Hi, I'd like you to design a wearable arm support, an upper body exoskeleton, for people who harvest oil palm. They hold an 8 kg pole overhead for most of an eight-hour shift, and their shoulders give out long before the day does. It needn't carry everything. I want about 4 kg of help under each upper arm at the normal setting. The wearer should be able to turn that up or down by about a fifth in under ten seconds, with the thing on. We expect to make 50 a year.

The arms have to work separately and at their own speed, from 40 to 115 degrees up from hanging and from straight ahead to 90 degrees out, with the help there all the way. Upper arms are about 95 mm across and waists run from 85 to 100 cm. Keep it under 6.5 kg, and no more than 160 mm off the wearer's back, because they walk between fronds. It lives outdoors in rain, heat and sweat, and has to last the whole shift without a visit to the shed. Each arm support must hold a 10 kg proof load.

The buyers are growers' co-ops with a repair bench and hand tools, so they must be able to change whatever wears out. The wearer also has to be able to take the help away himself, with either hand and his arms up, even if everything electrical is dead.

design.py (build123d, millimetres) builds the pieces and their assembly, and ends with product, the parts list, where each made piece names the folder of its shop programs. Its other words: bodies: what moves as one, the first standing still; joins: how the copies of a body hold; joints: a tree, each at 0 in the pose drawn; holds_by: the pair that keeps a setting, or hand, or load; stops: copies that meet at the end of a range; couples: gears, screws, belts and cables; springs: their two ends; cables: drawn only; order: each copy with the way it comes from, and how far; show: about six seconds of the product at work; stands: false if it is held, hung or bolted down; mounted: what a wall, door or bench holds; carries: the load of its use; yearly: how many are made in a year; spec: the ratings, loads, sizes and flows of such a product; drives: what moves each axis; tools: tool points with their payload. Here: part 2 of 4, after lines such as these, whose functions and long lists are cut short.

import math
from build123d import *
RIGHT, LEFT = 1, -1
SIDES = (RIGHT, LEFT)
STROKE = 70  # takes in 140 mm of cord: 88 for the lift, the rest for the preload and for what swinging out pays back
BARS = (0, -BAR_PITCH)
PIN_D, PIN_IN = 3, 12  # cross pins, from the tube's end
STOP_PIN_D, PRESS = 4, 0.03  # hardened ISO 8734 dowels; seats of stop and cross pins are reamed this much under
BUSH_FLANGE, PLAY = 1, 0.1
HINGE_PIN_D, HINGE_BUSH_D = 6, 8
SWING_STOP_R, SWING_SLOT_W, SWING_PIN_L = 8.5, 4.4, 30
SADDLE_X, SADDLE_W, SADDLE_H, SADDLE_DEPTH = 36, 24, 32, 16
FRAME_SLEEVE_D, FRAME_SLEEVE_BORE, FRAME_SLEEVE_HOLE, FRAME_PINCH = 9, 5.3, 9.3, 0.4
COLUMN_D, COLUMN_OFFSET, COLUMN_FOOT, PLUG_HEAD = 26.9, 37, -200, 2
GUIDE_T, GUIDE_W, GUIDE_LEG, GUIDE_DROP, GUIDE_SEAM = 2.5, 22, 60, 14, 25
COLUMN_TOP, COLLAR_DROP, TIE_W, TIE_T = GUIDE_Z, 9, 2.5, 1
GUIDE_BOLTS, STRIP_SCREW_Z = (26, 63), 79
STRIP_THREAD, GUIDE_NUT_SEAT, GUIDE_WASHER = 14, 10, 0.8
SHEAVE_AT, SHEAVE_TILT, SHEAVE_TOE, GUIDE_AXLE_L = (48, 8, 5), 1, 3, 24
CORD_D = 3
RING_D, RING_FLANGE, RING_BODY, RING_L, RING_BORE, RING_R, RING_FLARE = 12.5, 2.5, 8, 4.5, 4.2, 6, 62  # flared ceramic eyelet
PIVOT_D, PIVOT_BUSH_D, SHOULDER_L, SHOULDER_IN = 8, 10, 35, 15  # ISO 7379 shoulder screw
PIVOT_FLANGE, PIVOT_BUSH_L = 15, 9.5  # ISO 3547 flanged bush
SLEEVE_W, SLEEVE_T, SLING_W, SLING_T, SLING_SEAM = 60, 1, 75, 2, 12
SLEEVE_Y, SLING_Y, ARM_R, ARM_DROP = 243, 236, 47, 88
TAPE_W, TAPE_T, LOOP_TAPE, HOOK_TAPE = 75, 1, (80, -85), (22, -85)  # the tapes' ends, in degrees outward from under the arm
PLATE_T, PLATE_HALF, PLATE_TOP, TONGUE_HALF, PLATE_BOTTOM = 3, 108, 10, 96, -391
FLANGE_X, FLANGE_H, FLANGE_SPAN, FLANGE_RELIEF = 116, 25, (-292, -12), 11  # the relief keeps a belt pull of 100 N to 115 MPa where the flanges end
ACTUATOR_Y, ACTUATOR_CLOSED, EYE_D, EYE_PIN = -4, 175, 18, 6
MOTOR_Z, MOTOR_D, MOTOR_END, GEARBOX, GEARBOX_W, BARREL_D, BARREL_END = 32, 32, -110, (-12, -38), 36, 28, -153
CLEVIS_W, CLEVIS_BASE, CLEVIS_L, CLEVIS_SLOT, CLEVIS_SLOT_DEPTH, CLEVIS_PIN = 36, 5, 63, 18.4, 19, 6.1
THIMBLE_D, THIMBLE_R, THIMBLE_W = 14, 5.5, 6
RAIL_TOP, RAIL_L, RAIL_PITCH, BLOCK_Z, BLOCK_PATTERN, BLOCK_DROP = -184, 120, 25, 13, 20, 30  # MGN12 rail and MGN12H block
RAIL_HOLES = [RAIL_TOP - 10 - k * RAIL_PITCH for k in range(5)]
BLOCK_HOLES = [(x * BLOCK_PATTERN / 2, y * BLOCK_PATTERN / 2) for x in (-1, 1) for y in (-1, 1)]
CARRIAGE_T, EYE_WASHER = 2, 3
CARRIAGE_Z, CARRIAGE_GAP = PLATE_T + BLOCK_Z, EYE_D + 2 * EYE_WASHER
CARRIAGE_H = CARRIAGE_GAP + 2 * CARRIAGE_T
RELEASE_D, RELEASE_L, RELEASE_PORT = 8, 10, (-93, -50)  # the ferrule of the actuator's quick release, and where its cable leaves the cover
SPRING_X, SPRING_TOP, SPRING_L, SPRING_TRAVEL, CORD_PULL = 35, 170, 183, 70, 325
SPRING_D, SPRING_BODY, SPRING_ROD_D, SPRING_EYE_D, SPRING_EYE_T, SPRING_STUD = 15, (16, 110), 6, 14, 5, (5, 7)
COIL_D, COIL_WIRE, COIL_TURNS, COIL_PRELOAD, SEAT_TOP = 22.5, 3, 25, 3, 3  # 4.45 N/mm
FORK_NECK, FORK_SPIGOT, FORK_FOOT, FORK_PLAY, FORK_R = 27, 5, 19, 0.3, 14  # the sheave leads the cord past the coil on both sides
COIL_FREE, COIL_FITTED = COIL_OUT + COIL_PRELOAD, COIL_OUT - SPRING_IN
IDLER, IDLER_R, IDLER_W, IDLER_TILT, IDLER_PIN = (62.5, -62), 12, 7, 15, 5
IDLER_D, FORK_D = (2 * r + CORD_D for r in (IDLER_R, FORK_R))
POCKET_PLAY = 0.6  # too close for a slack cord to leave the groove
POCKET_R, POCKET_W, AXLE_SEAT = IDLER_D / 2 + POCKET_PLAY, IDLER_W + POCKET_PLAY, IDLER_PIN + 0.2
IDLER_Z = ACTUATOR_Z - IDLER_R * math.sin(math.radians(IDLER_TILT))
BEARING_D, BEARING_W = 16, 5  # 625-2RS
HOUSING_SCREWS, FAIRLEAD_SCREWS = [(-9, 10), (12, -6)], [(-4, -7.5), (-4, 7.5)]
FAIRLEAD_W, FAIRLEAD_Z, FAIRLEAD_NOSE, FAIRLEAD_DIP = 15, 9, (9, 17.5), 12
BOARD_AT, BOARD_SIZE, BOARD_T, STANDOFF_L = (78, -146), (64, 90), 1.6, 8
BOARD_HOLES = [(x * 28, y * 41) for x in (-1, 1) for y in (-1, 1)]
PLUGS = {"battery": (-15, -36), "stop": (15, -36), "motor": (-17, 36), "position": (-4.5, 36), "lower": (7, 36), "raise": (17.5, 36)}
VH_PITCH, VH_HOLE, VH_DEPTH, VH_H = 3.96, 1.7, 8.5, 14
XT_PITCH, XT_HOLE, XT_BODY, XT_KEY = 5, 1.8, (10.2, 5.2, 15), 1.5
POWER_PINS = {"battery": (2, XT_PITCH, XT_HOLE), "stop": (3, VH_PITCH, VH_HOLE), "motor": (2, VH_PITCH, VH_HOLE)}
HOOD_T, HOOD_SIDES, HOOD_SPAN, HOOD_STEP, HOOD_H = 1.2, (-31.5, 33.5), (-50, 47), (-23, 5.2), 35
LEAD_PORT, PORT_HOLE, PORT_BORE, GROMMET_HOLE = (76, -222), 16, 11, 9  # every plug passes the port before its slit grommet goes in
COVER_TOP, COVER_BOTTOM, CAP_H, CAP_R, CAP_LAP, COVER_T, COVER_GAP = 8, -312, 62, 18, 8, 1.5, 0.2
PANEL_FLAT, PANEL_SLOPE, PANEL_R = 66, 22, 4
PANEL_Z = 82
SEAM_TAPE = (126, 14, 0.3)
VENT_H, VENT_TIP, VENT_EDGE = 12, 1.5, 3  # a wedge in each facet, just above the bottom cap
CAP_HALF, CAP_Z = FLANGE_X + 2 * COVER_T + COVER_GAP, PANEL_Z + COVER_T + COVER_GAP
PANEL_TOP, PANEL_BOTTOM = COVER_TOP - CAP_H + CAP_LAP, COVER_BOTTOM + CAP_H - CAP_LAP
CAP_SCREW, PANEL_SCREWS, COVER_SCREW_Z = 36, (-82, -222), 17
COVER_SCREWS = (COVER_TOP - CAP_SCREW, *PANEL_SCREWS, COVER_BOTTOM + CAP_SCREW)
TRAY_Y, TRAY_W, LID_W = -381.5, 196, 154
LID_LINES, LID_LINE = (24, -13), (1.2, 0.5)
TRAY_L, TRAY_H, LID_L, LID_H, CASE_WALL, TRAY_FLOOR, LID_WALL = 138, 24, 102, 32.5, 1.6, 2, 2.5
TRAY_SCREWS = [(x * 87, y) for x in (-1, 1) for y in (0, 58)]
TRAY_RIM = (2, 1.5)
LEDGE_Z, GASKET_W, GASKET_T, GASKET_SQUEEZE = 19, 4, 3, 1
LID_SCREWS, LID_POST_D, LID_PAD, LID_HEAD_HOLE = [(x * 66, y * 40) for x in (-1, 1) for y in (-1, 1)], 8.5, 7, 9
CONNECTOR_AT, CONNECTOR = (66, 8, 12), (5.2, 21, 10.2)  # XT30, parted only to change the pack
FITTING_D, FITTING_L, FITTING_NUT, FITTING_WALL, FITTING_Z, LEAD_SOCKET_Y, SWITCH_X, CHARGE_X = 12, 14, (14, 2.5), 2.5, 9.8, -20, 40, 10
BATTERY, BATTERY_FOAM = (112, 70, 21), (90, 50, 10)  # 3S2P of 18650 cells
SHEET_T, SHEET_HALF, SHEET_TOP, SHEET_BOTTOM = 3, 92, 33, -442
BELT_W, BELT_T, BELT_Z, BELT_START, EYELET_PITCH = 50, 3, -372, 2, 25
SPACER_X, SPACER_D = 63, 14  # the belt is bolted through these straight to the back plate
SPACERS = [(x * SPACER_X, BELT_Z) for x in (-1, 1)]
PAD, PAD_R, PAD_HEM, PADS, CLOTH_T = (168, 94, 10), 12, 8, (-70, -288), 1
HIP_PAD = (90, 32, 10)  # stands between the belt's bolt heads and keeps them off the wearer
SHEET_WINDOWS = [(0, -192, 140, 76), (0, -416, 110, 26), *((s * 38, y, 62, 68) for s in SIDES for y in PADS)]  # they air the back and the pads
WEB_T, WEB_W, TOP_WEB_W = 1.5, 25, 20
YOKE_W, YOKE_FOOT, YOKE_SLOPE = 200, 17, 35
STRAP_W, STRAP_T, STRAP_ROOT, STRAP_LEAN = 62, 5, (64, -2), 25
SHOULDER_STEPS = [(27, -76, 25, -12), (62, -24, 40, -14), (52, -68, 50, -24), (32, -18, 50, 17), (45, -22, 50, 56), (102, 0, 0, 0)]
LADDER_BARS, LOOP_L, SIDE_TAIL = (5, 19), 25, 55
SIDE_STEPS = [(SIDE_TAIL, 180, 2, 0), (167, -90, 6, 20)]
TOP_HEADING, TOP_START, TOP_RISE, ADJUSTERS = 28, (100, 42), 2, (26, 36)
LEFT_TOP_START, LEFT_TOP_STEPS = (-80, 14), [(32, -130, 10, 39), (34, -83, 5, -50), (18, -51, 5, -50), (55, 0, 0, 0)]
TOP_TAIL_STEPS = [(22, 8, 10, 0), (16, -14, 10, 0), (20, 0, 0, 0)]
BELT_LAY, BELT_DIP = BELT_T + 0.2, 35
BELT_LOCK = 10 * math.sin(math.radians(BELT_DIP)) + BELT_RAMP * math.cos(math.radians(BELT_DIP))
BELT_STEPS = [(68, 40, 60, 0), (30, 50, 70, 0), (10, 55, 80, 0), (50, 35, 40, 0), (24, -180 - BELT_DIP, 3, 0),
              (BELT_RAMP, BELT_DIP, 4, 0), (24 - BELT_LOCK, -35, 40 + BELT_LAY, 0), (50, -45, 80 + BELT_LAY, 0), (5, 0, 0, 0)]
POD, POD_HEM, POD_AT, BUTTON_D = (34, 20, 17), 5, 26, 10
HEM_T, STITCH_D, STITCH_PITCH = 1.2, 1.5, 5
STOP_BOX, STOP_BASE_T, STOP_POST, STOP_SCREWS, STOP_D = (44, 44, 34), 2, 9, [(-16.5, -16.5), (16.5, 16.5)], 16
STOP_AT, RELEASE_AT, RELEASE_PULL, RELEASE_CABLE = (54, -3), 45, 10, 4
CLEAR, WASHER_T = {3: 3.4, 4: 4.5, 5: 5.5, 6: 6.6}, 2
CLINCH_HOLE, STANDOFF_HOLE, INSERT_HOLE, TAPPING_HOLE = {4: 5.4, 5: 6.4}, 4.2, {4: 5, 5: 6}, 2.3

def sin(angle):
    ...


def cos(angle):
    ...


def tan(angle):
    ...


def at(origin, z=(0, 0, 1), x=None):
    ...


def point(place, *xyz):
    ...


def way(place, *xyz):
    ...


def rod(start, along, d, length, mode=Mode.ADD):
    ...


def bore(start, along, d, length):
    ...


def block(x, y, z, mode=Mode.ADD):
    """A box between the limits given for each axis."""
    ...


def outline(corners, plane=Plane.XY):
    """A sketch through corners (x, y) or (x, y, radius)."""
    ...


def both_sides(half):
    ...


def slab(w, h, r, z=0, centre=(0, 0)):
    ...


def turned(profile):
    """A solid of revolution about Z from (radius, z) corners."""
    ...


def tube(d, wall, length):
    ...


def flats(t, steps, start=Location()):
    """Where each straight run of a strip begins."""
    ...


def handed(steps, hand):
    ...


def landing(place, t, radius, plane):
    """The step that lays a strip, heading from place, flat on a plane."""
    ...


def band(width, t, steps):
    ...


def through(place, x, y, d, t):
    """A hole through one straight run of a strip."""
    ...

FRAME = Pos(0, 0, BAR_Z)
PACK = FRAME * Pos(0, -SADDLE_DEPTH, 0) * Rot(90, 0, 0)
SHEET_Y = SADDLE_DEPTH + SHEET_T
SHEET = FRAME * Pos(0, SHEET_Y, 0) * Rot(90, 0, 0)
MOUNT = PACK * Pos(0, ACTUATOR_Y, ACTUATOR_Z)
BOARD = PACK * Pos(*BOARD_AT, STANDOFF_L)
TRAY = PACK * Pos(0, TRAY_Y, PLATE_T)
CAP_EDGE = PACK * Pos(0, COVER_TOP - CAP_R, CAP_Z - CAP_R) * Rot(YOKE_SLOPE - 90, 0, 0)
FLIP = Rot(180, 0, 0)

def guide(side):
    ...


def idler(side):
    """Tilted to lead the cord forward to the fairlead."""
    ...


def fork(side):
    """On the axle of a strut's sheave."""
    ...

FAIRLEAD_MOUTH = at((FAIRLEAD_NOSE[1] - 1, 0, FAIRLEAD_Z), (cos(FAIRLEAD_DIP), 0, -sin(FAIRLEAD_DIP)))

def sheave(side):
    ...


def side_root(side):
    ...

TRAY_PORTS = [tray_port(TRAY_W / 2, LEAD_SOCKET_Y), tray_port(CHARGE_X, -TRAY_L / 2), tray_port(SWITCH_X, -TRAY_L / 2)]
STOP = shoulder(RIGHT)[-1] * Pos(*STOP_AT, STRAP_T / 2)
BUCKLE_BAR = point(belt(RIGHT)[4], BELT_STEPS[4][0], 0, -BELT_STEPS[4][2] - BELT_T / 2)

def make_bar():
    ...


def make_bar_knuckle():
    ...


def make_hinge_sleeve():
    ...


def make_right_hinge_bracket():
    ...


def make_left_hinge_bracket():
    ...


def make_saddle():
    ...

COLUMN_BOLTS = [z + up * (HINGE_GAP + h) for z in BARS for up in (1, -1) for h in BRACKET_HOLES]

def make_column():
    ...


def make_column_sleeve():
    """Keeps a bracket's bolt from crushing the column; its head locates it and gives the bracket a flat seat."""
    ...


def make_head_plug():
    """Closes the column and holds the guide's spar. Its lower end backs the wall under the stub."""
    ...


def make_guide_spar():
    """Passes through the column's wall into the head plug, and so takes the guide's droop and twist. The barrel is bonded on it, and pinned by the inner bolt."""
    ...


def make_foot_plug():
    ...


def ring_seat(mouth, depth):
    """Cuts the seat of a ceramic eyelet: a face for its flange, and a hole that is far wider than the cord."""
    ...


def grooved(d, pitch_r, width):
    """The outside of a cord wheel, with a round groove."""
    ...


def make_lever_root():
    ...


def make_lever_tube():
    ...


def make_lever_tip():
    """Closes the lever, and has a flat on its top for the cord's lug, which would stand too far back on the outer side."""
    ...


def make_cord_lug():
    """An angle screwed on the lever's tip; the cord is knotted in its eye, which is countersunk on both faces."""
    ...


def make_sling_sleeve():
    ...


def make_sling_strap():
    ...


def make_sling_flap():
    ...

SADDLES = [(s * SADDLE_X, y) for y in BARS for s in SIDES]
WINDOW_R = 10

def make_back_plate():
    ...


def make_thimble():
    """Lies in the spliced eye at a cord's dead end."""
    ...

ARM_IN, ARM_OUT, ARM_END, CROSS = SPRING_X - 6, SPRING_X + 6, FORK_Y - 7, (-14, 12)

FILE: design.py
EYE_SPACER_D, EYE_SPACER_BORE, EYE_SPACER_L = 10, EYE_PIN + 0.2, (CARRIAGE_GAP - SPRING_EYE_T) / 2


def make_eye_spacer():
    return tube(EYE_SPACER_D, (EYE_SPACER_D - EYE_SPACER_BORE) / 2, EYE_SPACER_L)


FORK_SEAT, FORK_POCKET, FORK_CHEEK, FORK_INSERT = FORK_NECK - FORK_SPIGOT, FORK_D / 2 + POCKET_PLAY, 3, 8


def make_sheave_fork():
    """Screwed on a gas spring's rod. It seats the coil, and slides between the carriage plates on a rib on each cheek."""
    half, thick = COIL_D / 2, CARRIAGE_GAP / 2 - FORK_PLAY
    with BuildPart() as part:
        extrude(outline(both_sides([(half, FORK_SEAT), (half, FORK_POCKET - 2), (FORK_D / 2, 0, 20), (9, -FORK_FOOT, 3)])), POCKET_W / 2 + FORK_CHEEK, both=True)
        block((-half, half), (FORK_POCKET, FORK_SEAT), (-thick, thick))
        block((ARM_IN - SPRING_X, ARM_OUT - SPRING_X), (-7, FORK_SEAT), (-thick, thick))
        rod((0, FORK_SEAT, 0), (0, 1, 0), COIL_D - 2 * COIL_WIRE - 0.6, FORK_SPIGOT)
        chamfer(part.edges().group_by(Axis.Y)[-1], 1)
        block((-FORK_D, FORK_D), (-FORK_POCKET, FORK_POCKET), (-POCKET_W / 2, POCKET_W / 2), Mode.SUBTRACT)
        bore((0, 0, -CARRIAGE_GAP), (0, 0, 1), AXLE_SEAT, 2 * CARRIAGE_GAP)
        bore((0, FORK_NECK, 0), (0, -1, 0), INSERT_HOLE[SPRING_STUD[0]], FORK_INSERT)
    return part.part


def make_spring_seat():
    """Slips over a gas spring's eye; the coil presses it up against the two eye spacers."""
    with BuildPart() as part:
        rod((0, -SEAT_TOP, 0), (0, -1, 0), COIL_D, SPRING_BODY[0] - SEAT_TOP)
        chamfer(part.edges().group_by(Axis.Y)[-1], 2)
        block((-SPRING_EYE_D / 2 - 0.3, SPRING_EYE_D / 2 + 0.3), (-COIL_D, 0), (-SPRING_EYE_T / 2 - 0.3, SPRING_EYE_T / 2 + 0.3), Mode.SUBTRACT)
        bore((0, 0, -COIL_D), (0, 0, 1), EYE_SPACER_D, 2 * COIL_D)
    return part.part


def make_coil_spring():
    """The gas spring's tube guides it."""
    return tube(COIL_D, COIL_WIRE, COIL_FITTED)


IDLER_LIP, IDLER_SEAT = 13.5, BEARING_D - 0.08


def bearing_wheel(d, pitch_r):
    with BuildPart() as part:
        add(grooved(d, pitch_r, IDLER_W))
        bore((0, 0, -BEARING_W / 2), (0, 0, 1), IDLER_SEAT, IDLER_W)
        bore((0, 0, -IDLER_W), (0, 0, 1), IDLER_LIP, IDLER_W)
    return part.part


def make_idler():
    """The sheave in each top guide is the same wheel."""
    return bearing_wheel(IDLER_D, IDLER_R)


def make_fork_sheave():
    return bearing_wheel(FORK_D, FORK_R)


IDLER_EXIT, IDLER_AXLE = 131, (-22.5, 30)  # where the cord leaves the idler; start and length of its dowel, which the plate shuts in
IDLER_WINDOW, IDLER_WINDOW_W, IDLER_MOUTH = (75, 120), CORD_D + 2.5, 4  # the cord's way out, between two radial faces; the shell's ends, from the axle


def idler_housing(hand):
    """A pedestal and a shell round the idler, open below for the cord's fall."""
    wheel = Pos(0, 0, IDLER_Z - PLATE_T) * Rot(0, hand * IDLER_TILT, 0)
    axis, floor = way(wheel, 0, 0, 1), point(wheel, 0, 0, -POCKET_W / 2)
    mouth = [(POCKET_R, 0), (POCKET_R, -IDLER_MOUTH), (20, -IDLER_MOUTH), (20, -20), (-20, -20), (-20, IDLER_MOUTH), (0, IDLER_MOUTH)]
    window = [(0, 0), *((hand * IDLER_D * cos(a), IDLER_D * sin(a)) for a in IDLER_WINDOW)]
    with BuildPart() as part:
        extrude(outline([(hand * x, y, 4) for x, y in ((-14.5, 17), (-14.5, -6), (18, -13), (18, 1))]), IDLER_Z, dir=(0, 0, 1))
        split(bisect_by=Plane(wheel * Pos(0, 0, -6)), keep=Keep.BOTTOM)
        rod(point(wheel, 0, 0, -7), axis, 2 * POCKET_R + 5, 14)
        rod(wheel.position, axis, 12, 9)
        bore(floor, axis, 2 * POCKET_R, POCKET_W)
        extrude(wheel * outline([(hand * x, y) for x, y in mouth]), POCKET_W / 2, both=True, mode=Mode.SUBTRACT)
        block((hand * -15, hand * -30), (-30, 30), (0, 50), Mode.SUBTRACT)
        extrude(wheel * outline(window), IDLER_WINDOW_W / 2, both=True, mode=Mode.SUBTRACT)
        bore(point(wheel, 0, 0, sum(IDLER_AXLE) + 0.2), -axis, AXLE_SEAT, 2 * IDLER_AXLE[1])
        for x, y in HOUSING_SCREWS:
            bore((hand * x, y, 0), (0, 0, 1), INSERT_HOLE[4], 9)
    return part.part


def make_right_idler_housing():
    return idler_housing(RIGHT)


def make_left_idler_housing():
    return idler_housing(LEFT)


def make_fairlead():
    """Carries the eyelet that the cord leaves the cover by, aimed at the idler; its nose fills the top cap's notch."""
    back, front = FAIRLEAD_NOSE
    with BuildPart() as part:
        block((-20, back), (-FAIRLEAD_W / 2, FAIRLEAD_W / 2), (0, 6))
        block((back, front), (-FAIRLEAD_W / 2, FAIRLEAD_W / 2), (0, FAIRLEAD_Z))
        rod((back, 0, FAIRLEAD_Z), (1, 0, 0), FAIRLEAD_W, front - back)
        for x, y in FAIRLEAD_SCREWS:
            rib = outline([(-20, 0), (front, 0), (front, FAIRLEAD_Z), (back, FAIRLEAD_Z + 4), (x, FAIRLEAD_Z + 4), (-20, 6)], Plane.XZ.offset(-math.copysign(FAIRLEAD_W / 2, y)))
            extrude(rib, 3, dir=(0, -y, 0))
            rod((x, y, 0), (0, 0, 1), 10, FAIRLEAD_Z + 2)
            bore((x, y, 0), (0, 0, 1), INSERT_HOLE[4], 8)
        ring_seat(FAIRLEAD_MOUTH, front - back)
    return part.part


def make_control_board():
    with BuildPart() as part:
        extrude(slab(*BOARD_SIZE, 3), BOARD_T)
        for x, y in BOARD_HOLES:
            bore((x, y, 0), (0, 0, 1), 3.2, BOARD_T)
        for name, (poles, pitch, hole) in POWER_PINS.items():
            with Locations(PLUGS[name]), GridLocations(pitch, 0, poles, 1):
                Hole(hole / 2, BOARD_T)
    return part.part


HOOD_SCREWS = BOARD_HOLES[:2]


def hood_section(wall):
    (x, z), rim, left, right, top = HOOD_STEP, PLATE_T + 0.8 - STANDOFF_L, HOOD_SIDES[0] + wall, HOOD_SIDES[1] - wall, HOOD_H - wall
    return outline([(left, rim), (right, rim), (right, top, 5 - wall), (x + wall, top, 5 - wall), (x + wall, z - wall), (left, z - wall)], Plane.XZ.offset(-HOOD_SPAN[0]))


def make_board_hood():
    """Sheds what rain gets into the cover. It is open only downward, and steps down where the carriage passes."""
    length = HOOD_SPAN[1] - HOOD_SPAN[0]
    with BuildPart() as part:
        extrude(hood_section(0), length, dir=(0, 1, 0))
        extrude(hood_section(HOOD_T), length - HOOD_T, dir=(0, 1, 0), mode=Mode.SUBTRACT)
        block((-BOARD_SIZE[0], 0), (HOOD_SPAN[0], HOOD_SPAN[1] - HOOD_T), (-STANDOFF_L, BOARD_T), Mode.SUBTRACT)
        for x, y in HOOD_SCREWS:
            rod((x, y, BOARD_T), (0, 0, 1), 7, HOOD_STEP[1] - BOARD_T)
            bore((x, y, 0), (0, 0, 1), CLEAR[3], HOOD_STEP[1])
    return part.part


# Cover
PANEL_HALF = FLANGE_X + COVER_T
PANEL_KNEE = PANEL_Z - (PANEL_HALF - PANEL_FLAT) * tan(PANEL_SLOPE)


def panel_steps():
    knee, ridge = ((PANEL_R + COVER_T) * tan(a / 2) for a in (90 - PANEL_SLOPE, PANEL_SLOPE))
    wall, facet = PANEL_KNEE - PLATE_T - knee, (PANEL_HALF - PANEL_FLAT) / cos(PANEL_SLOPE) - knee - ridge
    folds = [(wall, 90 - PANEL_SLOPE), (facet, PANEL_SLOPE), (2 * (PANEL_FLAT - ridge), PANEL_SLOPE), (facet, 90 - PANEL_SLOPE)]
    return [*((run, angle, PANEL_R, 0) for run, angle in folds), (wall, 0, 0, 0)]


PANEL_W, PANEL_Y = PANEL_TOP - PANEL_BOTTOM - 2 * COVER_GAP, (PANEL_TOP + PANEL_BOTTOM) / 2


def panel_vents():
    """The run that each vent lies in, and its corners there."""
    near, far, y = VENT_EDGE, panel_steps()[1][0] - VENT_EDGE, COVER_BOTTOM + CAP_H - PANEL_Y
    return [(run, [(near, y), (far, y), (far, y + b), (near, y + a)]) for run, a, b in ((1, VENT_H, VENT_TIP), (3, VENT_TIP, VENT_H))]


def make_cover_panel():
    with BuildPart() as part:
        add(band(PANEL_W, COVER_T, panel_steps()))
        for run, corners in panel_vents():
            extrude(outline(corners, Plane(flats(COVER_T, panel_steps())[run])), COVER_T, both=True, mode=Mode.SUBTRACT)
        for y in PANEL_SCREWS:
            bore((COVER_SCREW_Z - PLATE_T, y - PANEL_Y, -COVER_T), (0, 0, 1), CLEAR[4], 3 * PANEL_HALF)
    return part.part


def cap_body(wall):
    with BuildPart() as body:
        block((wall - CAP_HALF, CAP_HALF - wall), (-CAP_H, -wall), (PLATE_T, CAP_Z - wall))
        closed = body.faces().sort_by(Axis.Y)[-1].edges() + body.faces().sort_by(Axis.Z)[-1].edges()
        fillet([e for e in set(closed) if e.center().Y > 1 - CAP_H and e.center().Z > PLATE_T + 1], CAP_R - wall)
    return body.part


def cap():
    """An end of the cover, closed toward +Y. It laps over the panel, whose end stops against a ledge in each corner."""
    with BuildPart() as part:
        add(cap_body(0))
        add(cap_body(COVER_T), mode=Mode.SUBTRACT)
        corner = CAP_R - COVER_T / 2
        for s in SIDES:
            x = CAP_HALF - COVER_T / 2
            ledge = [(s * (PANEL_FLAT - 12), CAP_Z - 1), (s * x, CAP_Z - 1, corner), (s * x, PANEL_KNEE - 4), (s * (PANEL_FLAT - 2), PANEL_Z - 3)]
            extrude(outline(ledge, Plane.XZ.offset(CAP_H - CAP_LAP)), COVER_T, dir=(0, 1, 0))
            rod((s * FLANGE_X, -CAP_SCREW, COVER_SCREW_Z), (s, 0, 0), 14, COVER_T + 1)
        bore((-CAP_HALF, -CAP_SCREW, COVER_SCREW_Z), (1, 0, 0), CLEAR[4] + 0.3, 2 * CAP_HALF)
    return part.part


def notch(place, width, height):
    """A round-ended notch in a rim, cut along the place's Z."""
    with BuildSketch(Plane(place)) as sketch:
        SlotOverall(2 * height, width)
    extrude(sketch.sketch, 6, both=True, mode=Mode.SUBTRACT)


def make_top_cap():
    with BuildPart() as part:
        add(cap())
        for s in SIDES:
            corner = (s * (CAP_HALF - CAP_R + CAP_R * cos(45)), CAP_R * sin(45) - CAP_R, PLATE_T)
            notch(at(corner, (s, 1, 0), (0, 0, 1)), FAIRLEAD_W + 0.6, FAIRLEAD_Z + FAIRLEAD_W / 2 + 0.3)
    return part.part


def make_bottom_cap():
    with BuildPart() as part:
        add(cap())
        for s in SIDES:
            notch(at((s * (TRAY_W / 2 + 4), 0, PLATE_T), (0, 1, 0), (0, 0, 1)), 4, 8)  # drains, clear of the battery case
    return part.part


# Battery case
OPENING, ROOM = (LID_W + 0.8, LID_L + 0.8), (LID_W - 2 * GASKET_W, LID_L - 2 * GASKET_W)
LID_RIM = LEDGE_Z + GASKET_T - GASKET_SQUEEZE
NUT_SLOT = (FITTING_NUT[0] + 0.4, FITTING_NUT[0] / cos(30) + 0.8)


def inside_seal(z=0):
    """What the gasket surrounds: it runs round the rim, and round each of the lid's screws."""
    with BuildSketch(Plane.XY.offset(z)) as sketch:
        Rectangle(*ROOM)
        for x, y in LID_SCREWS:
            with Locations((x + math.copysign(LID_PAD, x), y + math.copysign(LID_PAD, y))):
                RectangleRounded(4 * LID_PAD, 4 * LID_PAD, LID_PAD, mode=Mode.SUBTRACT)
    return sketch.sketch


def make_battery_tray():
    """The black surround: a sealed tub with a ledge for the gasket, and a rim that is hollow from behind and has a raised edge."""
    w = CASE_WALL
    with BuildPart() as part:
        extrude(slab(TRAY_W, TRAY_L, 3), TRAY_H + TRAY_RIM[1])
        extrude(slab(TRAY_W - 2 * TRAY_RIM[0], TRAY_L - 2 * TRAY_RIM[0], 1, TRAY_H), TRAY_RIM[1], mode=Mode.SUBTRACT)
        extrude(slab(*OPENING, 3.4, LEDGE_Z), TRAY_H, mode=Mode.SUBTRACT)
        chamfer(part.edges().group_by(Axis.Z)[-1], 0.4)
        for (across, down), top in ((ROOM, LEDGE_Z - 2), (OPENING, TRAY_H - w)):
            with BuildSketch():
                RectangleRounded(TRAY_W - 2 * w, TRAY_L - 2 * w, 1)
                RectangleRounded(across + 2 * w, down + 2 * w, 3, mode=Mode.SUBTRACT)
            extrude(amount=top, mode=Mode.SUBTRACT)
        for x, y in TRAY_SCREWS:
            rod((x, y, 0), (0, 0, 1), 10, TRAY_H - 1)
            block((x, math.copysign(TRAY_W / 2 - 1, x)), (y - w / 2, y + w / 2), (0, TRAY_H - 1))
            bore((x, y, 0), (0, 0, 1), INSERT_HOLE[4], 9)
        # A tunnel from the tub to each panel part holds its nut against turning
        for port in TRAY_PORTS:
            with Locations(port):
                block((-FITTING_Z, LEDGE_Z - FITTING_Z), (-NUT_SLOT[1] / 2 - w, NUT_SLOT[1] / 2 + w), (-TRAY_H - 2, -1))
        extrude(slab(*ROOM, 1.4, TRAY_FLOOR), LEDGE_Z - 2 - TRAY_FLOOR, mode=Mode.SUBTRACT)
        extrude(inside_seal(TRAY_FLOOR), LEDGE_Z, mode=Mode.SUBTRACT)
        for port in TRAY_PORTS:
            with Locations(port):
                block((-NUT_SLOT[0] / 2, NUT_SLOT[0] / 2), (-NUT_SLOT[1] / 2, NUT_SLOT[1] / 2), (-TRAY_H - 2, -FITTING_WALL), Mode.SUBTRACT)
            bore(port.position, way(port, 0, 0, -1), FITTING_D + 0.3, FITTING_WALL)
        with BuildSketch(Plane.XY.offset(TRAY_FLOOR)):
            Rectangle(BATTERY[0] + 1 + 2 * w, BATTERY[1] + 1 + 2 * w)
            Rectangle(BATTERY[0] + 1, BATTERY[1] + 1, mode=Mode.SUBTRACT)
        extrude(amount=7)
        for x, y in LID_SCREWS:
            rod((x, y, 0), (0, 0, 1), LID_POST_D, LEDGE_Z)
            bore((x, y, 0), (0, 0, 1), CLEAR[4] + 0.3, LEDGE_Z)
        x, y, z = CONNECTOR_AT
        block((x - CONNECTOR[0] / 2, x + CONNECTOR[0] / 2), (y - CONNECTOR[1] / 2, y), (TRAY_FLOOR, z))
        for x, y in SPACERS:  # room for the belt's clinch nuts
            rod((x, y - TRAY_Y, 0), (0, 0, 1), 10 + 2 * w, 3 + w)
            bore((x, y - TRAY_Y, 0), (0, 0, 1), 10, 3)
        bore((-CHARGE_X, 0.2 - OPENING[1] / 2, LEDGE_Z + 1.5), (0, -1, 0), 2.4, TRAY_L)  # drains the gap round the lid
    return part.part


def make_battery_lid():
    """The orange box. Four screws from behind draw it down on its gasket, until its posts seat on the tray's."""
    with BuildPart() as part:
        extrude(slab(LID_W, LID_L, 3, LID_RIM), LID_H - LID_RIM)
        chamfer(part.edges().group_by(Axis.Z)[-1], 1)
        extrude(inside_seal(LID_RIM), LID_H - LID_WALL - LID_RIM, mode=Mode.SUBTRACT)
        for x, y in LID_SCREWS:
            rod((x, y, LEDGE_Z), (0, 0, 1), LID_POST_D, LID_RIM - LEDGE_Z)
            bore((x, y, LEDGE_Z), (0, 0, 1), INSERT_HOLE[4], 8)
        for y in LID_LINES:
            block((-LID_W / 2, LID_W / 2), (y - LID_LINE[0] / 2, y + LID_LINE[0] / 2), (LID_H - LID_LINE[1], LID_H), Mode.SUBTRACT)
    return part.part


def make_lid_gasket():
    with BuildPart() as part:
        extrude(slab(LID_W, LID_L, 3), GASKET_T)
        extrude(inside_seal(), GASKET_T, mode=Mode.SUBTRACT)
        for x, y in LID_SCREWS:
            bore((x, y, 0), (0, 0, 1), LID_POST_D + 0.5, GASKET_T)
    return part.part


def make_battery_pad():
    with BuildPart() as part:
        extrude(slab(*BATTERY_FOAM[:2], 5), BATTERY_FOAM[2])
    return part.part


# Harness
SHEET_OUTLINE = both_sides([(SHEET_HALF, SHEET_TOP, 12), (SHEET_HALF, SHEET_BOTTOM, 12)])
SHEET_HOLES = [(x, y, FRAME_SLEEVE_HOLE) for x, y in SADDLES + SPACERS]


def make_frame_sheet():
    """The straps and the belt are box-stitched onto it."""
    with BuildPart() as part:
        extrude(outline(SHEET_OUTLINE), SHEET_T, dir=(0, 0, 1))
        for x, y, w, h in SHEET_WINDOWS:
            extrude(slab(w, h, WINDOW_R, 0, (x, y)), SHEET_T, mode=Mode.SUBTRACT)
        for x, y, d in SHEET_HOLES:
            bore((x, y, 0), (0, 0, 1), d, SHEET_T)
    return part.part


def make_spacer():
    return tube(SPACER_D, (SPACER_D - FRAME_SLEEVE_HOLE) / 2, 2 * SADDLE_DEPTH)


FRAME_SLEEVE_L = 2 * SADDLE_DEPTH + SHEET_T - FRAME_PINCH


def make_frame_sleeve():
    """Takes a frame bolt's preload once the plastics round it are pinched."""
    return tube(FRAME_SLEEVE_D, (FRAME_SLEEVE_D - FRAME_SLEEVE_BORE) / 2, FRAME_SLEEVE_L)


BELT_SLEEVE_L = FRAME_SLEEVE_L + BELT_T - FRAME_PINCH


def make_belt_sleeve():
    """The same, through the belt as well."""
    return tube(FRAME_SLEEVE_D, (FRAME_SLEEVE_D - FRAME_SLEEVE_BORE) / 2, BELT_SLEEVE_L)


def foam(size):
    with BuildPart() as part:
        extrude(slab(*size[:2], PAD_R), size[2])
    return part.part


def make_pad_foam():
    return foam(PAD)


def make_hip_foam():
    return foam(HIP_PAD)


def pad_form(size, grow, hem):
    """The pad standing on a base, grown by the cloth's thickness for the cover's outside."""
    w, h, t = size
    with BuildPart() as body:
        block((-w / 2 - hem, w / 2 + hem), (-h / 2 - hem, h / 2 + hem), (-t, grow))
        extrude(slab(w + 2 * grow, h + 2 * grow, PAD_R + grow), t + grow)
        fillet(body.edges().group_by(Axis.Z)[-1], 2 + grow)
        fillet(body.faces().filter_by(Plane.XY).sort_by(Axis.Z)[1].inner_wires()[0].edges(), 3 - grow)
    return body.part


def foam_cover(size):
    with BuildPart() as part:
        add(pad_form(size, CLOTH_T, PAD_HEM))
        add(pad_form(size, 0, 2 * PAD_HEM), mode=Mode.SUBTRACT)
    return part.part


def make_pad_cover():
    return foam_cover(PAD)


def make_hip_cover():
    return foam_cover(HIP_PAD)


YOKE = FRAME * at((0, SADDLE_DEPTH - WEB_T / 2, YOKE_FOOT), (0, -1, 0), (0, 0, 1))

def yoke_steps():
    """Up the frame sheet, across over the leads, and down onto the top cap."""
    steps = [(SHEET_TOP - YOKE_FOOT - 2, 90, 3, 0)]
    slope = Plane(CAP_EDGE * Pos(0, 0, CAP_R + WEB_T / 2) * FLIP)
    steps.append(landing(flats(WEB_T, [*steps, None], YOKE)[-1], WEB_T, 10, slope))
    return [*steps, (point(flats(WEB_T, [*steps, None], YOKE)[-1].inverse(), slope.origin).X, 0, 0, 0)]


def make_yoke():
    return band(YOKE_W, WEB_T, yoke_steps())


def shoulder_strap(hand):
    return band(STRAP_W, STRAP_T, handed(SHOULDER_STEPS, hand))


def make_right_shoulder_strap():
    return shoulder_strap(RIGHT)


def make_left_shoulder_strap():
    return shoulder_strap(LEFT)


LOOP_STEPS = [(LOOP_L, 180, STRAP_T / 2, 0), (LOOP_L, 0, 0, 0)]


def make_buckle_loop():
    return band(WEB_W, WEB_T, LOOP_STEPS)


def side_steps(hand):
    """From the loose tail round the ladder lock, down under the belt and back to the frame sheet."""
    last = flats(WEB_T, [*SIDE_STEPS, None], side_root(RIGHT))[-1]
    return handed([*SIDE_STEPS, landing(last, WEB_T, 3, Plane((0, SHEET_Y + WEB_T / 2, 0), z_dir=(0, 1, 0))), (26, 0, 0, 0)], hand)


def make_right_side_strap():
    return band(WEB_W, WEB_T, side_steps(RIGHT))


def make_left_side_strap():
    return band(WEB_W, WEB_T, side_steps(LEFT))


ON_YOKE = CAP_EDGE * Pos(0, 0, CAP_R + 1.5 * WEB_T)
TOP_STRAP = ON_YOKE * Pos(*TOP_START, 0) * Rot(0, 0, 180 + TOP_HEADING)
LEFT_TOP_STRAP = ON_YOKE * Pos(*LEFT_TOP_START, 0) * Rot(0, 0, 180)


def top_steps():
    """Sewn to the yoke, it lies across the top cap and runs down over its edge."""
    lean, radius = 12, 4
    ramp = (TOP_RISE - 2 * (radius + WEB_T / 2) * (1 - cos(lean))) / sin(lean)
    steps = [(16, lean, radius, 0), (ramp, -lean, radius, 0)]
    down = point(ON_YOKE.inverse(), flats(WEB_T, [*steps, None], TOP_STRAP)[-1].position).Y
    return [*steps, (down / sin(TOP_HEADING), YOKE_SLOPE - 90, CAP_R + WEB_T + TOP_RISE, TOP_HEADING - 90), (75, 0, 0, 0)]


TOP_FLATS = flats(WEB_T, top_steps(), TOP_STRAP)
TOP_TAIL = TOP_FLATS[-1] * Pos(-2, 2, WEB_T) * Rot(0, 0, 35)


def make_top_strap():
    return band(TOP_WEB_W, WEB_T, top_steps())


def make_left_top_strap():
    return band(TOP_WEB_W, WEB_T, LEFT_TOP_STEPS)


def make_strap_tail():
    return band(TOP_WEB_W, WEB_T, TOP_TAIL_STEPS)


EYELETS, EYELET_D = [(BELT_STEPS[1][0] / 2, s * EYELET_PITCH / 2) for s in SIDES], 5
BELT_HOLES = [(0, SPACER_X - BELT_START, 0, FRAME_SLEEVE_HOLE), *((1, x, y, EYELET_D) for x, y in EYELETS)]


def make_belt_half():
    with BuildPart() as part:
        add(band(BELT_W, BELT_T, BELT_STEPS))
        runs = flats(BELT_T, BELT_STEPS)
        for run, x, y, d in BELT_HOLES:
            through(runs[run], x, y, d, BELT_T)
    return part.part


def hem(length, width):
    """A thin rim round a box of this size, with a row of holes for the needle along each side."""
    with BuildSketch() as sketch:
        RectangleRounded(length + 2 * POD_HEM, width + 2 * POD_HEM, 5)
        with GridLocations(STITCH_PITCH, width + POD_HEM, length // STITCH_PITCH + 1, 2):
            Circle(STITCH_D / 2, mode=Mode.SUBTRACT)
        with GridLocations(length + POD_HEM, STITCH_PITCH, 2, width // STITCH_PITCH):
            Circle(STITCH_D / 2, mode=Mode.SUBTRACT)
    return sketch.sketch


def strap_pod(lead_from, lead_way, lead_d):
    """Sewn on a shoulder strap by its hem, with a panel hole at one end."""
    length, width, height = POD
    with BuildPart() as part:
        extrude(slab(length, width, 3), height)
        fillet(part.edges().group_by(Axis.Z)[-1], 2)
        extrude(hem(length, width), HEM_T)
        extrude(slab(length - 5, width - 4, 1), height - 2, mode=Mode.SUBTRACT)
        bore((0, 0, height / 2), (1, 0, 0), BUTTON_D + 0.3, length)
        bore(lead_from, lead_way, lead_d, length)
    return part.part


def make_button_pod():
    """The button faces forward."""
    return strap_pod((-9, 0, 0), (0, 0, 1), 6)


def make_release_pod():
    """The handle pulls downward, in line with its cable."""
    return strap_pod((0, 0, POD[2] / 2), (-1, 0, 0), RELEASE_CABLE + 0.6)


def make_stop_base():
    """A flat plate, sewn to the shoulder strap by its open hem before the box goes on."""
    with BuildPart() as part:
        extrude(hem(*STOP_BOX[:2]), HEM_T)
        extrude(slab(*STOP_BOX[:2], 5), STOP_BASE_T)
        for x, y in STOP_SCREWS:
            rod((x, y, STOP_BASE_T), (0, 0, 1), 7, STOP_POST)
            bore((x, y, STOP_BASE_T), (0, 0, 1), TAPPING_HOLE, STOP_POST)
    return part.part


STOP_WALL, STOP_SEAT = 3, 11


def make_stop_box():
    w, h, top = STOP_BOX
    with BuildPart() as part:
        extrude(slab(w, h, 5), top)
        fillet(part.edges().group_by(Axis.Z)[-1], 2)
        extrude(slab(w - 2 * STOP_WALL, h - 2 * STOP_WALL, 2), top - STOP_WALL, mode=Mode.SUBTRACT)
        for x, y in STOP_SCREWS:
            rod((x, y, 0), (0, 0, 1), 10, top - 2)
            bore((x, y, 0), (0, 0, 1), 7.6, STOP_POST)
            bore((x, y, 0), (0, 0, 1), CLEAR[3], top)
            bore((x, y, STOP_SEAT), (0, 0, 1), 6.4, top)
        bore((0, 0, 0), (0, 0, 1), STOP_D + 0.4, top)
        bore((0, 0, 8), (-1, 0, 0), GROMMET_HOLE, w)
    return part.part


# Bought units
def make_actuator_case():
    """Origin at the upper eye; the rod runs out along -Y, and the motor lies behind the barrel."""
    with BuildPart() as part:
        with BuildSketch(Plane.XZ.offset(-GEARBOX[0])):
            with Locations((0, MOTOR_Z / 2)):
                SlotCenterToCenter(MOTOR_Z, GEARBOX_W, rotation=90)
        extrude(amount=GEARBOX[0] - GEARBOX[1])
        fillet(part.edges().filter_by(Plane.XZ), 2)
        rod((0, EYE_D / 2, 0), (0, -1, 0), EYE_D, EYE_D / 2 - GEARBOX[0])
        rod((0, GEARBOX[1], MOTOR_Z), (0, -1, 0), MOTOR_D, GEARBOX[1] - MOTOR_END)
        rod((0, GEARBOX[1], 0), (0, -1, 0), BARREL_D, GEARBOX[1] - BARREL_END)
        rod((0, sum(GEARBOX) / 2, MOTOR_Z), (-1, 0, 0), RELEASE_D, GEARBOX_W / 2 + RELEASE_L)
        bore((0, -46, 0), (0, -1, 0), 22.2, STROKE + 12)
        bore((0, -46, 0), (0, -1, 0), EYE_D + 0.1, -BARREL_END)
        bore((-EYE_D, 0, 0), (1, 0, 0), EYE_PIN + 0.1, 2 * EYE_D)
    return part.part


def make_actuator_rod():
    """Origin at the rod's eye."""
    with BuildPart() as part:
        rod((0, -EYE_D / 2, 0), (0, 1, 0), EYE_D, ACTUATOR_CLOSED - 46 + EYE_D / 2)
        rod((0, ACTUATOR_CLOSED - 46, 0), (0, -1, 0), 22, 12)
        bore((0, 0, -EYE_D), (0, 0, 1), EYE_PIN + 0.1, 2 * EYE_D)
    return part.part


SPRING_GLAND, SPRING_PISTON = SPRING_BODY[1] - 8, 12


def make_gas_spring_tube():
    """Origin at its eye; the rod runs out along -Y."""
    with BuildPart() as part:
        with BuildSketch():
            Circle(SPRING_EYE_D / 2)
            Rectangle(10, SPRING_BODY[0], align=(Align.CENTER, Align.MAX))
            Circle(EYE_PIN / 2 + 0.05, mode=Mode.SUBTRACT)
        extrude(amount=SPRING_EYE_T / 2, both=True)
        rod((0, -SPRING_BODY[0], 0), (0, -1, 0), SPRING_D, SPRING_BODY[1] - SPRING_BODY[0])
        bore((0, -SPRING_GLAND, 0), (0, 1, 0), SPRING_D - 2, SPRING_TRAVEL + SPRING_PISTON)
        bore((0, -SPRING_GLAND, 0), (0, -1, 0), SPRING_ROD_D + 0.1, SPRING_L)
    return part.part


def make_gas_spring_rod():
    """Origin at the shoulder behind its stud."""
    with BuildPart() as part:
        rod((0, 0, 0), (0, -1, 0), *SPRING_STUD)
        rod((0, 0, 0), (0, 1, 0), SPRING_ROD_D, SPRING_L - SPRING_GLAND)
        rod((0, SPRING_L - SPRING_GLAND, 0), (0, 1, 0), SPRING_D - 2.1, SPRING_PISTON)
    return part.part


CLIP_T, PIN_END = 0.7, 1.5


def clevis_pin(d, grip):
    """Origin under its head; the groove for its clip begins at grip."""
    r, head, groove, end = d / 2, d / 2 + 1.5, d / 2 - 0.5, grip + CLIP_T + 0.05
    return turned([(0, -2), (head, -2), (head, 0), (r, 0), (r, grip), (groove, grip), (groove, end), (r, end), (r, end + PIN_END - 0.4), (r - 0.4, end + PIN_END), (0, end + PIN_END)])


def e_clip(groove, outside):
    with BuildPart() as part:
        add(tube(outside, (outside - groove) / 2, CLIP_T))
        block((0, outside), (-0.4 * groove, 0.4 * groove), (0, CLIP_T), Mode.SUBTRACT)
    return part.part


RING_KNEE = 0.6
FLARE_START = RING_KNEE - RING_R * tan(RING_FLARE / 2)


def make_ring_guide():
    """Origin behind its flange."""
    r, body = RING_BORE / 2, RING_BODY / 2
    mouth = r + (RING_FLANGE - RING_KNEE) * tan(RING_FLARE)
    return turned([(r, -RING_L, 1), (body, -RING_L), (body, 0), (RING_D / 2, 0), (RING_D / 2, RING_FLANGE), (mouth, RING_FLANGE), (r, RING_KNEE, RING_R)])


RELEASE_BODY = RELEASE_PULL + 6


def make_release_sleeve():
    """The fixed part of the release handle; origin on the panel."""
    r, back = BUTTON_D / 2, -RELEASE_BODY
    return turned([(0, back), (r, back), (r, 0), (6, 0), (6, 2), (2.05, 2), (2.05, -2), (3.5, -2), (3.5, back + 2), (0, back + 2)])


def make_release_handle():
    with BuildPart() as part:
        rod((0, 0, 2 - RELEASE_BODY), (0, 0, 1), 6.9, 2)
        rod((0, 0, 2 - RELEASE_BODY), (0, 0, 1), 4, RELEASE_BODY + 8)
        with BuildSketch(Plane.XZ):
            with Locations((0, 12)):
                SlotOverall(36, 8)
        extrude(amount=4, both=True)
    return part.part


def panel_part(head, *front):
    """A round M12 panel part with a gasket under its head; origin on the panel."""
    return turned([(0, -FITTING_L), (FITTING_D / 2, -FITTING_L), (FITTING_D / 2, 0), (7.5, 0), (7.5, head), *front])


JACK_D, JACK_DEPTH, JACK_HEAD = 5.5, 9.5, 1.2  # DC plug 5.5 x 2.1


def make_dc_socket():
    return panel_part(JACK_HEAD, (JACK_D / 2, JACK_HEAD), (JACK_D / 2, JACK_HEAD - JACK_DEPTH), (0, JACK_HEAD - JACK_DEPTH))


def make_dc_plug():
    """Origin on the socket's face."""
    return turned([(0, 0.5 - JACK_DEPTH), (JACK_D / 2, 0.5 - JACK_DEPTH), (JACK_D / 2, 0), (6, 0), (6, 5), (5, 5), (5, 20), (3.2, 30), (0, 30)])


def make_socket_cap():
    return turned([(0, -4), (JACK_D / 2, -4), (JACK_D / 2, 0), (7.5, 0), (7.5, 0.8), (0, 0.8)])


def make_column_tie():
    """Round the column and the strip's leg, with its head on the inner side."""
    with BuildSketch() as held:
        Circle(COLUMN_D / 2)
        with Locations((COLUMN_D / 2 + GUIDE_T / 2, 0)):
            Rectangle(GUIDE_T, GUIDE_W)
        r, reach = COLUMN_D / 2, math.hypot(COLUMN_D, GUIDE_W) / 2
        touch = math.degrees(math.atan2(GUIDE_W, COLUMN_D) + math.acos(r / reach))
        Polygon((r * cos(touch), -r * sin(touch)), (r, -GUIDE_W / 2), (r, GUIDE_W / 2), (r * cos(touch), r * sin(touch)), align=None)
    with BuildPart() as part:
        extrude(offset(held.sketch, TIE_T, mode=Mode.PRIVATE), TIE_W)
        block((-r - 4, -r), (-2, 2), (-0.5, TIE_W + 0.5))
        extrude(held.sketch, TIE_W, mode=Mode.SUBTRACT)
    return part.part


def sling_tape(radius, first, last):
    """About the arm's axis, with +X under the arm."""
    with BuildPart() as part:
        with BuildSketch(Plane(Rot(0, -first, 0))):
            with Locations((radius + TAPE_T / 2, 0)):
                Rectangle(TAPE_T, TAPE_W)
        revolve(axis=Axis.Y, revolution_arc=first - last)
    return part.part


def rail_section(grow):
    return both_sides([(6 + grow, 0), (6 + grow, 4.5 + grow), (5 + grow, 5.5), (6 + grow, 6.5 - grow), (6 + grow, 8 + grow)])


def make_rail():
    with BuildPart() as part:
        extrude(outline(rail_section(0), Plane.XZ), RAIL_L, dir=(0, -1, 0))
        with Locations(*[(0, y - RAIL_TOP, 8) for y in RAIL_HOLES]):
            CounterBoreHole(1.75, 3, 4.5)
    return part.part


def make_rail_block():
    with BuildPart() as part:
        block((-13.5, 13.5), (-22.7, 22.7), (3, BLOCK_Z))
        extrude(outline(rail_section(0.03), Plane.XZ), 30, both=True, mode=Mode.SUBTRACT)
        for x, y in BLOCK_HOLES:
            bore((x, y, BLOCK_Z), (0, 0, -1), 3, 4)
    return part.part


def flanged_bush(d, outside, flange, length):
    """Sold 0.05 oversize, for a press fit in an H7 bore."""
    r, seat = d / 2 + 0.02, (outside + 0.05) / 2
    return turned([(r, BUSH_FLANGE), (flange / 2, BUSH_FLANGE), (flange / 2, 0), (seat, 0), (seat, BUSH_FLANGE + 0.3 - length), (seat - 0.3, BUSH_FLANGE - length), (r, BUSH_FLANGE - length)])


def make_battery():
    with BuildPart() as part:
        block((-BATTERY[0] / 2, BATTERY[0] / 2), (-BATTERY[1] / 2, BATTERY[1] / 2), (0, BATTERY[2]))
        fillet(part.edges().filter_by(Axis.Y), 8)
    return part.part


def plug(width, depth, height):
    with BuildPart() as part:
        block((-width / 2, width / 2), (-depth / 2, depth / 2), (0, height))
        block((-1.5, 1.5), (depth / 2, depth / 2 + 1), (height / 3, height))
    return part.part


def make_battery_plug():
    """XT30 header and plug; the two cut corners at its minus end key it."""
    width, depth, height = XT_BODY
    with BuildPart() as part:
        block((-width / 2, width / 2), (-depth / 2, depth / 2), (0, height))
        chamfer(part.edges().filter_by(Axis.Z).group_by(Axis.X)[0], XT_KEY)
    return part.part


def make_ladder_lock():
    with BuildPart() as part:
        for s in SIDES:
            block((1, 40), (s * (WEB_W / 2 + 0.5), s * (WEB_W / 2 + 4)), (-4, 6.5))
        fillet(part.edges().filter_by(Axis.Y), 3)
        for x, d in zip(LADDER_BARS, (STRAP_T, 2 * SIDE_STEPS[0][2])):
            rod((x, -WEB_W / 2 - 1, 0), (0, 1, 0), d, WEB_W + 2)
        block((30, 37), (-WEB_W / 2 - 1, WEB_W / 2 + 1), (SIDE_STEPS[0][2] + WEB_T, 6.5))
    return part.part


def make_adjuster():
    """A three-bar slide: the webbing passes under its end bars and over its middle bar."""
    t = WEB_T / 2
    with BuildPart() as part:
        extrude(slab(20, TOP_WEB_W + 6, 3, -t - 1.8), 2 * t + 3.6)
        block((-11, 11), (-TOP_WEB_W / 2 - 0.4, TOP_WEB_W / 2 + 0.4), (-3, t), Mode.SUBTRACT)
        block((-7, 7), (-TOP_WEB_W / 2 - 0.4, TOP_WEB_W / 2 + 0.4), (-3, 3), Mode.SUBTRACT)
        block((-2, 2), (-TOP_WEB_W / 2 - 1, TOP_WEB_W / 2 + 1), (-t - 1.8, -t))
    return part.part


def buckle_half(socket):
    half, bar, lock = BELT_W / 2 + 0.5, BUCKLE_BAR.X, BUCKLE_BAR.X + BELT_LOCK
    with BuildPart() as part:
        block((-18 if socket else 18, lock + 5), (-half - 4, half + 4), (-6, 6))
        fillet(part.edges(), 2)
        block((bar - 8, lock + 6), (-half, half), (-7, 7), Mode.SUBTRACT)
        block((lock, lock + 3), (-half - 1, half + 1), (BELT_LAY - BELT_STEPS[4][2], 5))
        rod((bar, -half - 1, 0), (0, 1, 0), 2 * BELT_STEPS[4][2], 2 * half + 2)
        if socket:
            block((-18, 16), (-half, half), (-3.5, 3.5), Mode.SUBTRACT)
            for s in SIDES:
                bore((2, s * (half + 6), -7), (0, 0, 1), 22, 14)
        else:
            for y in (-half + 3, 0, half - 3):
                block((-12, 19), (y - 3, y + 3), (-3.5, 3.5))
    return part.part


HEADS = {("cap", 3): (5.5, 3), ("cap", 4): (7, 4), ("button", 4): (7.6, 2.2), ("button", 5): (9.5, 2.75), ("button", 6): (10.5, 3.3), ("pan", 2.9): (5.5, 2.4), ("pan", 3): (5.6, 2.4), ("pan", 4): (8, 3.1)}
NUTS = {3: (5.5, 2.4, 4), 4: (7, 3.2, 5), 6: (10, 5.2, 7)}


def screw(kind, d, length):
    across, high = HEADS[kind, d]
    r = across / 2
    head = {"cap": [(r, high - 0.4), (r - 0.4, high)], "button": [(r, 0.15 * high), (0.75 * r, 0.7 * high), (0.42 * r, high)], "pan": [(r, 0.45 * high), (0.6 * r, high)]}[kind]
    with BuildPart() as part:
        add(turned([(0, -length), (0.39 * d, -length), (d / 2, 0.12 * d - length), (d / 2, 0), (r, 0), *head, (0, high)]))
        with BuildSketch(Plane.XY.offset(high)):
            if kind == "pan":
                Rectangle(d, 0.22 * d)
                Rectangle(0.22 * d, d)
            else:
                RegularPolygon((0.8 if kind == "cap" else 0.62) * d / 2, 6, major_radius=False)
        extrude(amount=-0.55 * high, mode=Mode.SUBTRACT)
    return part.part


def make_shoulder_screw():
    with BuildPart() as part:
        add(turned([(0, -SHOULDER_L - 11), (3, -SHOULDER_L - 11), (3, -SHOULDER_L), (PIVOT_D / 2, -SHOULDER_L), (PIVOT_D / 2, 0), (6.5, 0), (6.5, 5), (6, 5.5), (0, 5.5)]))
        with BuildSketch(Plane.XY.offset(5.5)):
            RegularPolygon(2, 6, major_radius=False)
        extrude(amount=-3.3, mode=Mode.SUBTRACT)
    return part.part


def nut(d, flats_across, high, collar=0):
    with BuildPart() as part:
        with BuildSketch():
            RegularPolygon(flats_across / 2, 6, major_radius=False)
        extrude(amount=high)
        if collar:
            rod((0, 0, high), (0, 0, 1), 0.94 * flats_across, collar - high)
        bore((0, 0, 0), (0, 0, 1), d, high + collar)
    return part.part


def clinch_nut(d, across):
    return turned([(d / 2, -0.9), (CLINCH_HOLE[d] / 2, -0.9), (CLINCH_HOLE[d] / 2, 0), (across / 2, 0), (across / 2, 2), (d / 2, 2)])


def dowel(d, length):
    c = d / 10
    return turned([(0, 0), (d / 2 - c, 0), (d / 2, c), (d / 2, length - c), (d / 2 - c, length), (0, length)])


def grommet(bore_d, hole):
    """For a wall of 3 mm."""
    r, seat = bore_d / 2, hole / 2
    return turned([(r, -1.5), (seat + 1.5, -1.5), (seat + 1.5, 0), (seat, 0), (seat, 3), (seat + 0.5, 3), (seat - 0.5, 5), (r, 5)])


def make_cable_clip():
    with BuildPart() as part:
        block((-9, 9), (-6, 6), (0, 1.5))
        block((-7.5, 7.5), (-3, 3), (0, 8))
        block((-6, 6), (-3, 3), (1.5, 6.5), Mode.SUBTRACT)
    return part.part


def cable_tie(bundle):
    with BuildPart() as part:
        add(tube(bundle + 2, 1, 2.5))
        block((bundle / 2 + 0.2, bundle / 2 + 4.2), (-2, 2), (0, 2.5))
    return part.part


def make_battery_connector():
    with BuildPart() as part:
        block((-CONNECTOR[0] / 2, CONNECTOR[0] / 2), (-CONNECTOR[1] / 2, CONNECTOR[1] / 2), (0, CONNECTOR[2]))
        fillet(part.edges().filter_by(Axis.Y).group_by(Axis.Z)[-1], 2)
    return part.part


def make_seam_tape():
    with BuildPart() as part:
        block((-SEAM_TAPE[0] / 2, SEAM_TAPE[0] / 2), (0, SEAM_TAPE[1]), (0, SEAM_TAPE[2]))
    return part.part


CLIPS = [(0, 36), (0, 6)]  # on the hood's roof
MOUNT_PIN_GRIP, FORK_PIN_GRIP = CLEVIS_W + 2 * THIMBLE_W + 0.2, CARRIAGE_H + 0.4


if __name__ == "__main__":
    bar, bar_knuckle, saddle, hinge_sleeve = make_bar(), make_bar_knuckle(), make_saddle(), make_hinge_sleeve()
    right_bracket, left_bracket, guide_spar, column_tie = make_right_hinge_bracket(), make_left_hinge_bracket(), make_guide_spar(), make_column_tie()
    column_tube, head_plug, foot_plug, column_sleeve = make_column(), make_head_plug(), make_foot_plug(), make_column_sleeve()
    frame_sleeve, belt_sleeve, spacer, dc_socket = make_frame_sleeve(), make_belt_sleeve(), make_spacer(), make_dc_socket()
    frame_washer, eye_washer, guide_washer = tube(15, 4.85, WASHER_T), tube(17, 5.3, EYE_WASHER), tube(9, 2.35, GUIDE_WASHER)
    spring_seat, coil_spring, fork_sheave = make_spring_seat(), make_coil_spring(), make_fork_sheave()
    lever_root, lever_tube, lever_tip, cord_lug = make_lever_root(), make_lever_tube(), make_lever_tip(), make_cord_lug()
    sling_sleeve, sling_strap, sling_flap = make_sling_sleeve(), make_sling_strap(), make_sling_flap()
    loop_tape, hook_tape = sling_tape(ARM_R + SLING_T, *LOOP_TAPE), sling_tape(ARM_R + SLING_T + TAPE_T, *HOOK_TAPE)
    spring_tube, spring_rod, sheave_fork, eye_spacer = make_gas_spring_tube(), make_gas_spring_rod(), make_sheave_fork(), make_eye_spacer()
    idler_wheel, thimble, fairlead, ring_guide, cable_clip = make_idler(), make_thimble(), make_fairlead(), make_ring_guide(), make_cable_clip()
    pad_foam, pad_cover, belt_half, buckle_loop, seam_tape = make_pad_foam(), make_pad_cover(), make_belt_half(), make_buckle_loop(), make_seam_tape()
    ladder_lock, adjuster, button_pod, shoulder_screw = make_ladder_lock(), make_adjuster(), make_button_pod(), make_shoulder_screw()
    hinge_bush, pivot_bush = flanged_bush(HINGE_PIN_D, HINGE_BUSH_D, 12, 8), flanged_bush(PIVOT_D, PIVOT_BUSH_D, PIVOT_FLANGE, PIVOT_BUSH_L)
    cross_pin, swing_stop, guide_axle, idler_axle = dowel(PIN_D, 24), dowel(STOP_PIN_D, SWING_PIN_L), dowel(IDLER_PIN, GUIDE_AXLE_L), dowel(IDLER_PIN, IDLER_AXLE[1])
    fitting_nut, button_nut, fork_pin, fork_clip = nut(FITTING_D, *FITTING_NUT), nut(BUTTON_D, 12, 2), clevis_pin(IDLER_PIN, FORK_PIN_GRIP), e_clip(4, 9)
    nut3, nut4, nut6 = (nut(d, *NUTS[d]) for d in NUTS)
    guide_bolt, guide_nut, carriage_bolt = screw("cap", 4, 30), nut(4, *NUTS[4][:2]), screw("button", 6, 40)
    clinch4, clinch5, standoff = clinch_nut(4, 7.9), clinch_nut(5, 8.7), tube(STANDOFF_HOLE, 0.6, STANDOFF_L)
    insert, fork_insert = (turned([(d / 2, 0), (INSERT_HOLE[d] / 2, 0), (INSERT_HOLE[d] / 2, -1.5 * d), (d / 2, -1.5 * d)]) for d in INSERT_HOLE)
    hinge_bolt, column_bolt, board_screw, hood_screw, tapping_screw = screw("cap", 4, 45), screw("pan", 4, 40), screw("pan", 3, 6), screw("pan", 3, 10), screw("pan", 2.9, 9.5)
    lid_screw, cover_screw, mount_screw, stub_screw = screw("button", 4, 25), screw("button", 4, 10), screw("button", 4, 16), screw("button", 6, 35)
    frame_bolt, lug_screw, rail_screw, block_screw = screw("button", 5, 45), screw("button", 5, 12), screw("cap", 3, 12), screw("cap", 3, 5)
    inner_ring, outer_ring = tube(8.5, 1.75, BEARING_W), turned([(6.6, 0), (8, 0), (8, 5), (6.6, 5), (6.6, 4.7), (4.3, 4.7), (4.3, 0.3), (6.6, 0.3)])
    small_grommet, small_tie = grommet(4.6, GROMMET_HOLE), cable_tie(4.6)
    eyelet = turned([(2, -0.6), (3.75, -0.6), (3.75, 0), (EYELET_D / 2, 0), (EYELET_D / 2, BELT_T), (3.75, BELT_T), (3.75, BELT_T + 0.6), (2, BELT_T + 0.6)])
    stop_plug, power_plug = (plug(POWER_PINS[name][0] * VH_PITCH, VH_DEPTH, VH_H) for name in ("stop", "motor"))
    button_plug = plug(7.4, 5.8, 10)
    push_button = turned([(0, -14), (BUTTON_D / 2, -14), (BUTTON_D / 2, 0), (6, 0), (6, 2), (3.5, 2), (3.5, 4, 1), (0, 4)])
    stop_switch = turned([(0, -22), (STOP_D / 2, -22), (STOP_D / 2, 0), (10, 0), (10, 5), (6, 5), (6, 9), (12.5, 9), (12.5, 16, 4), (0, 17)])

    ends = [(s, z) for s in SIDES for z in BARS]
    column_holes = [(s, z) for s in SIDES for z in COLUMN_BOLTS]
    wheels = [place(s) for place in (idler, fork, sheave) for s in SIDES]
    guide_nuts = [guide(s) * Pos(x, 0, -GUIDE_DROP - GUIDE_NUT_SEAT) * FLIP for s in SIDES for x in GUIDE_BOLTS]
    frame_bolts = [SHEET * Pos(x, y, z) * FLIP for holes, z in ((SADDLES, 0), (SPACERS, -BELT_T)) for x, y in holes]
    lead_port, charge_port, switch_port = (TRAY * port for port in TRAY_PORTS)
    cover_walls = (CAP_HALF, PANEL_HALF, PANEL_HALF, CAP_HALF)
    on_board = BOARD * Pos(0, 0, BOARD_T)
    stop_box = STOP * Pos(0, 0, STOP_BASE_T)
    mount_pin = MOUNT * at((CLEVIS_W / 2 + THIMBLE_W, 0, 0), (-1, 0, 0), (0, 0, -1))

    assembly = Compound(children=[
        PACK * make_back_plate(),  # Back plate-1
        *[PACK * Pos(x, y, PLATE_T) * clinch5 for x, y in SADDLES + SPACERS],  # Frame clinch nut
        *[PACK * at((s * (FLANGE_X - PLATE_T), y, COVER_SCREW_Z), (-s, 0, 0)) * clinch4 for s in SIDES for y in COVER_SCREWS],  # Cover clinch nut
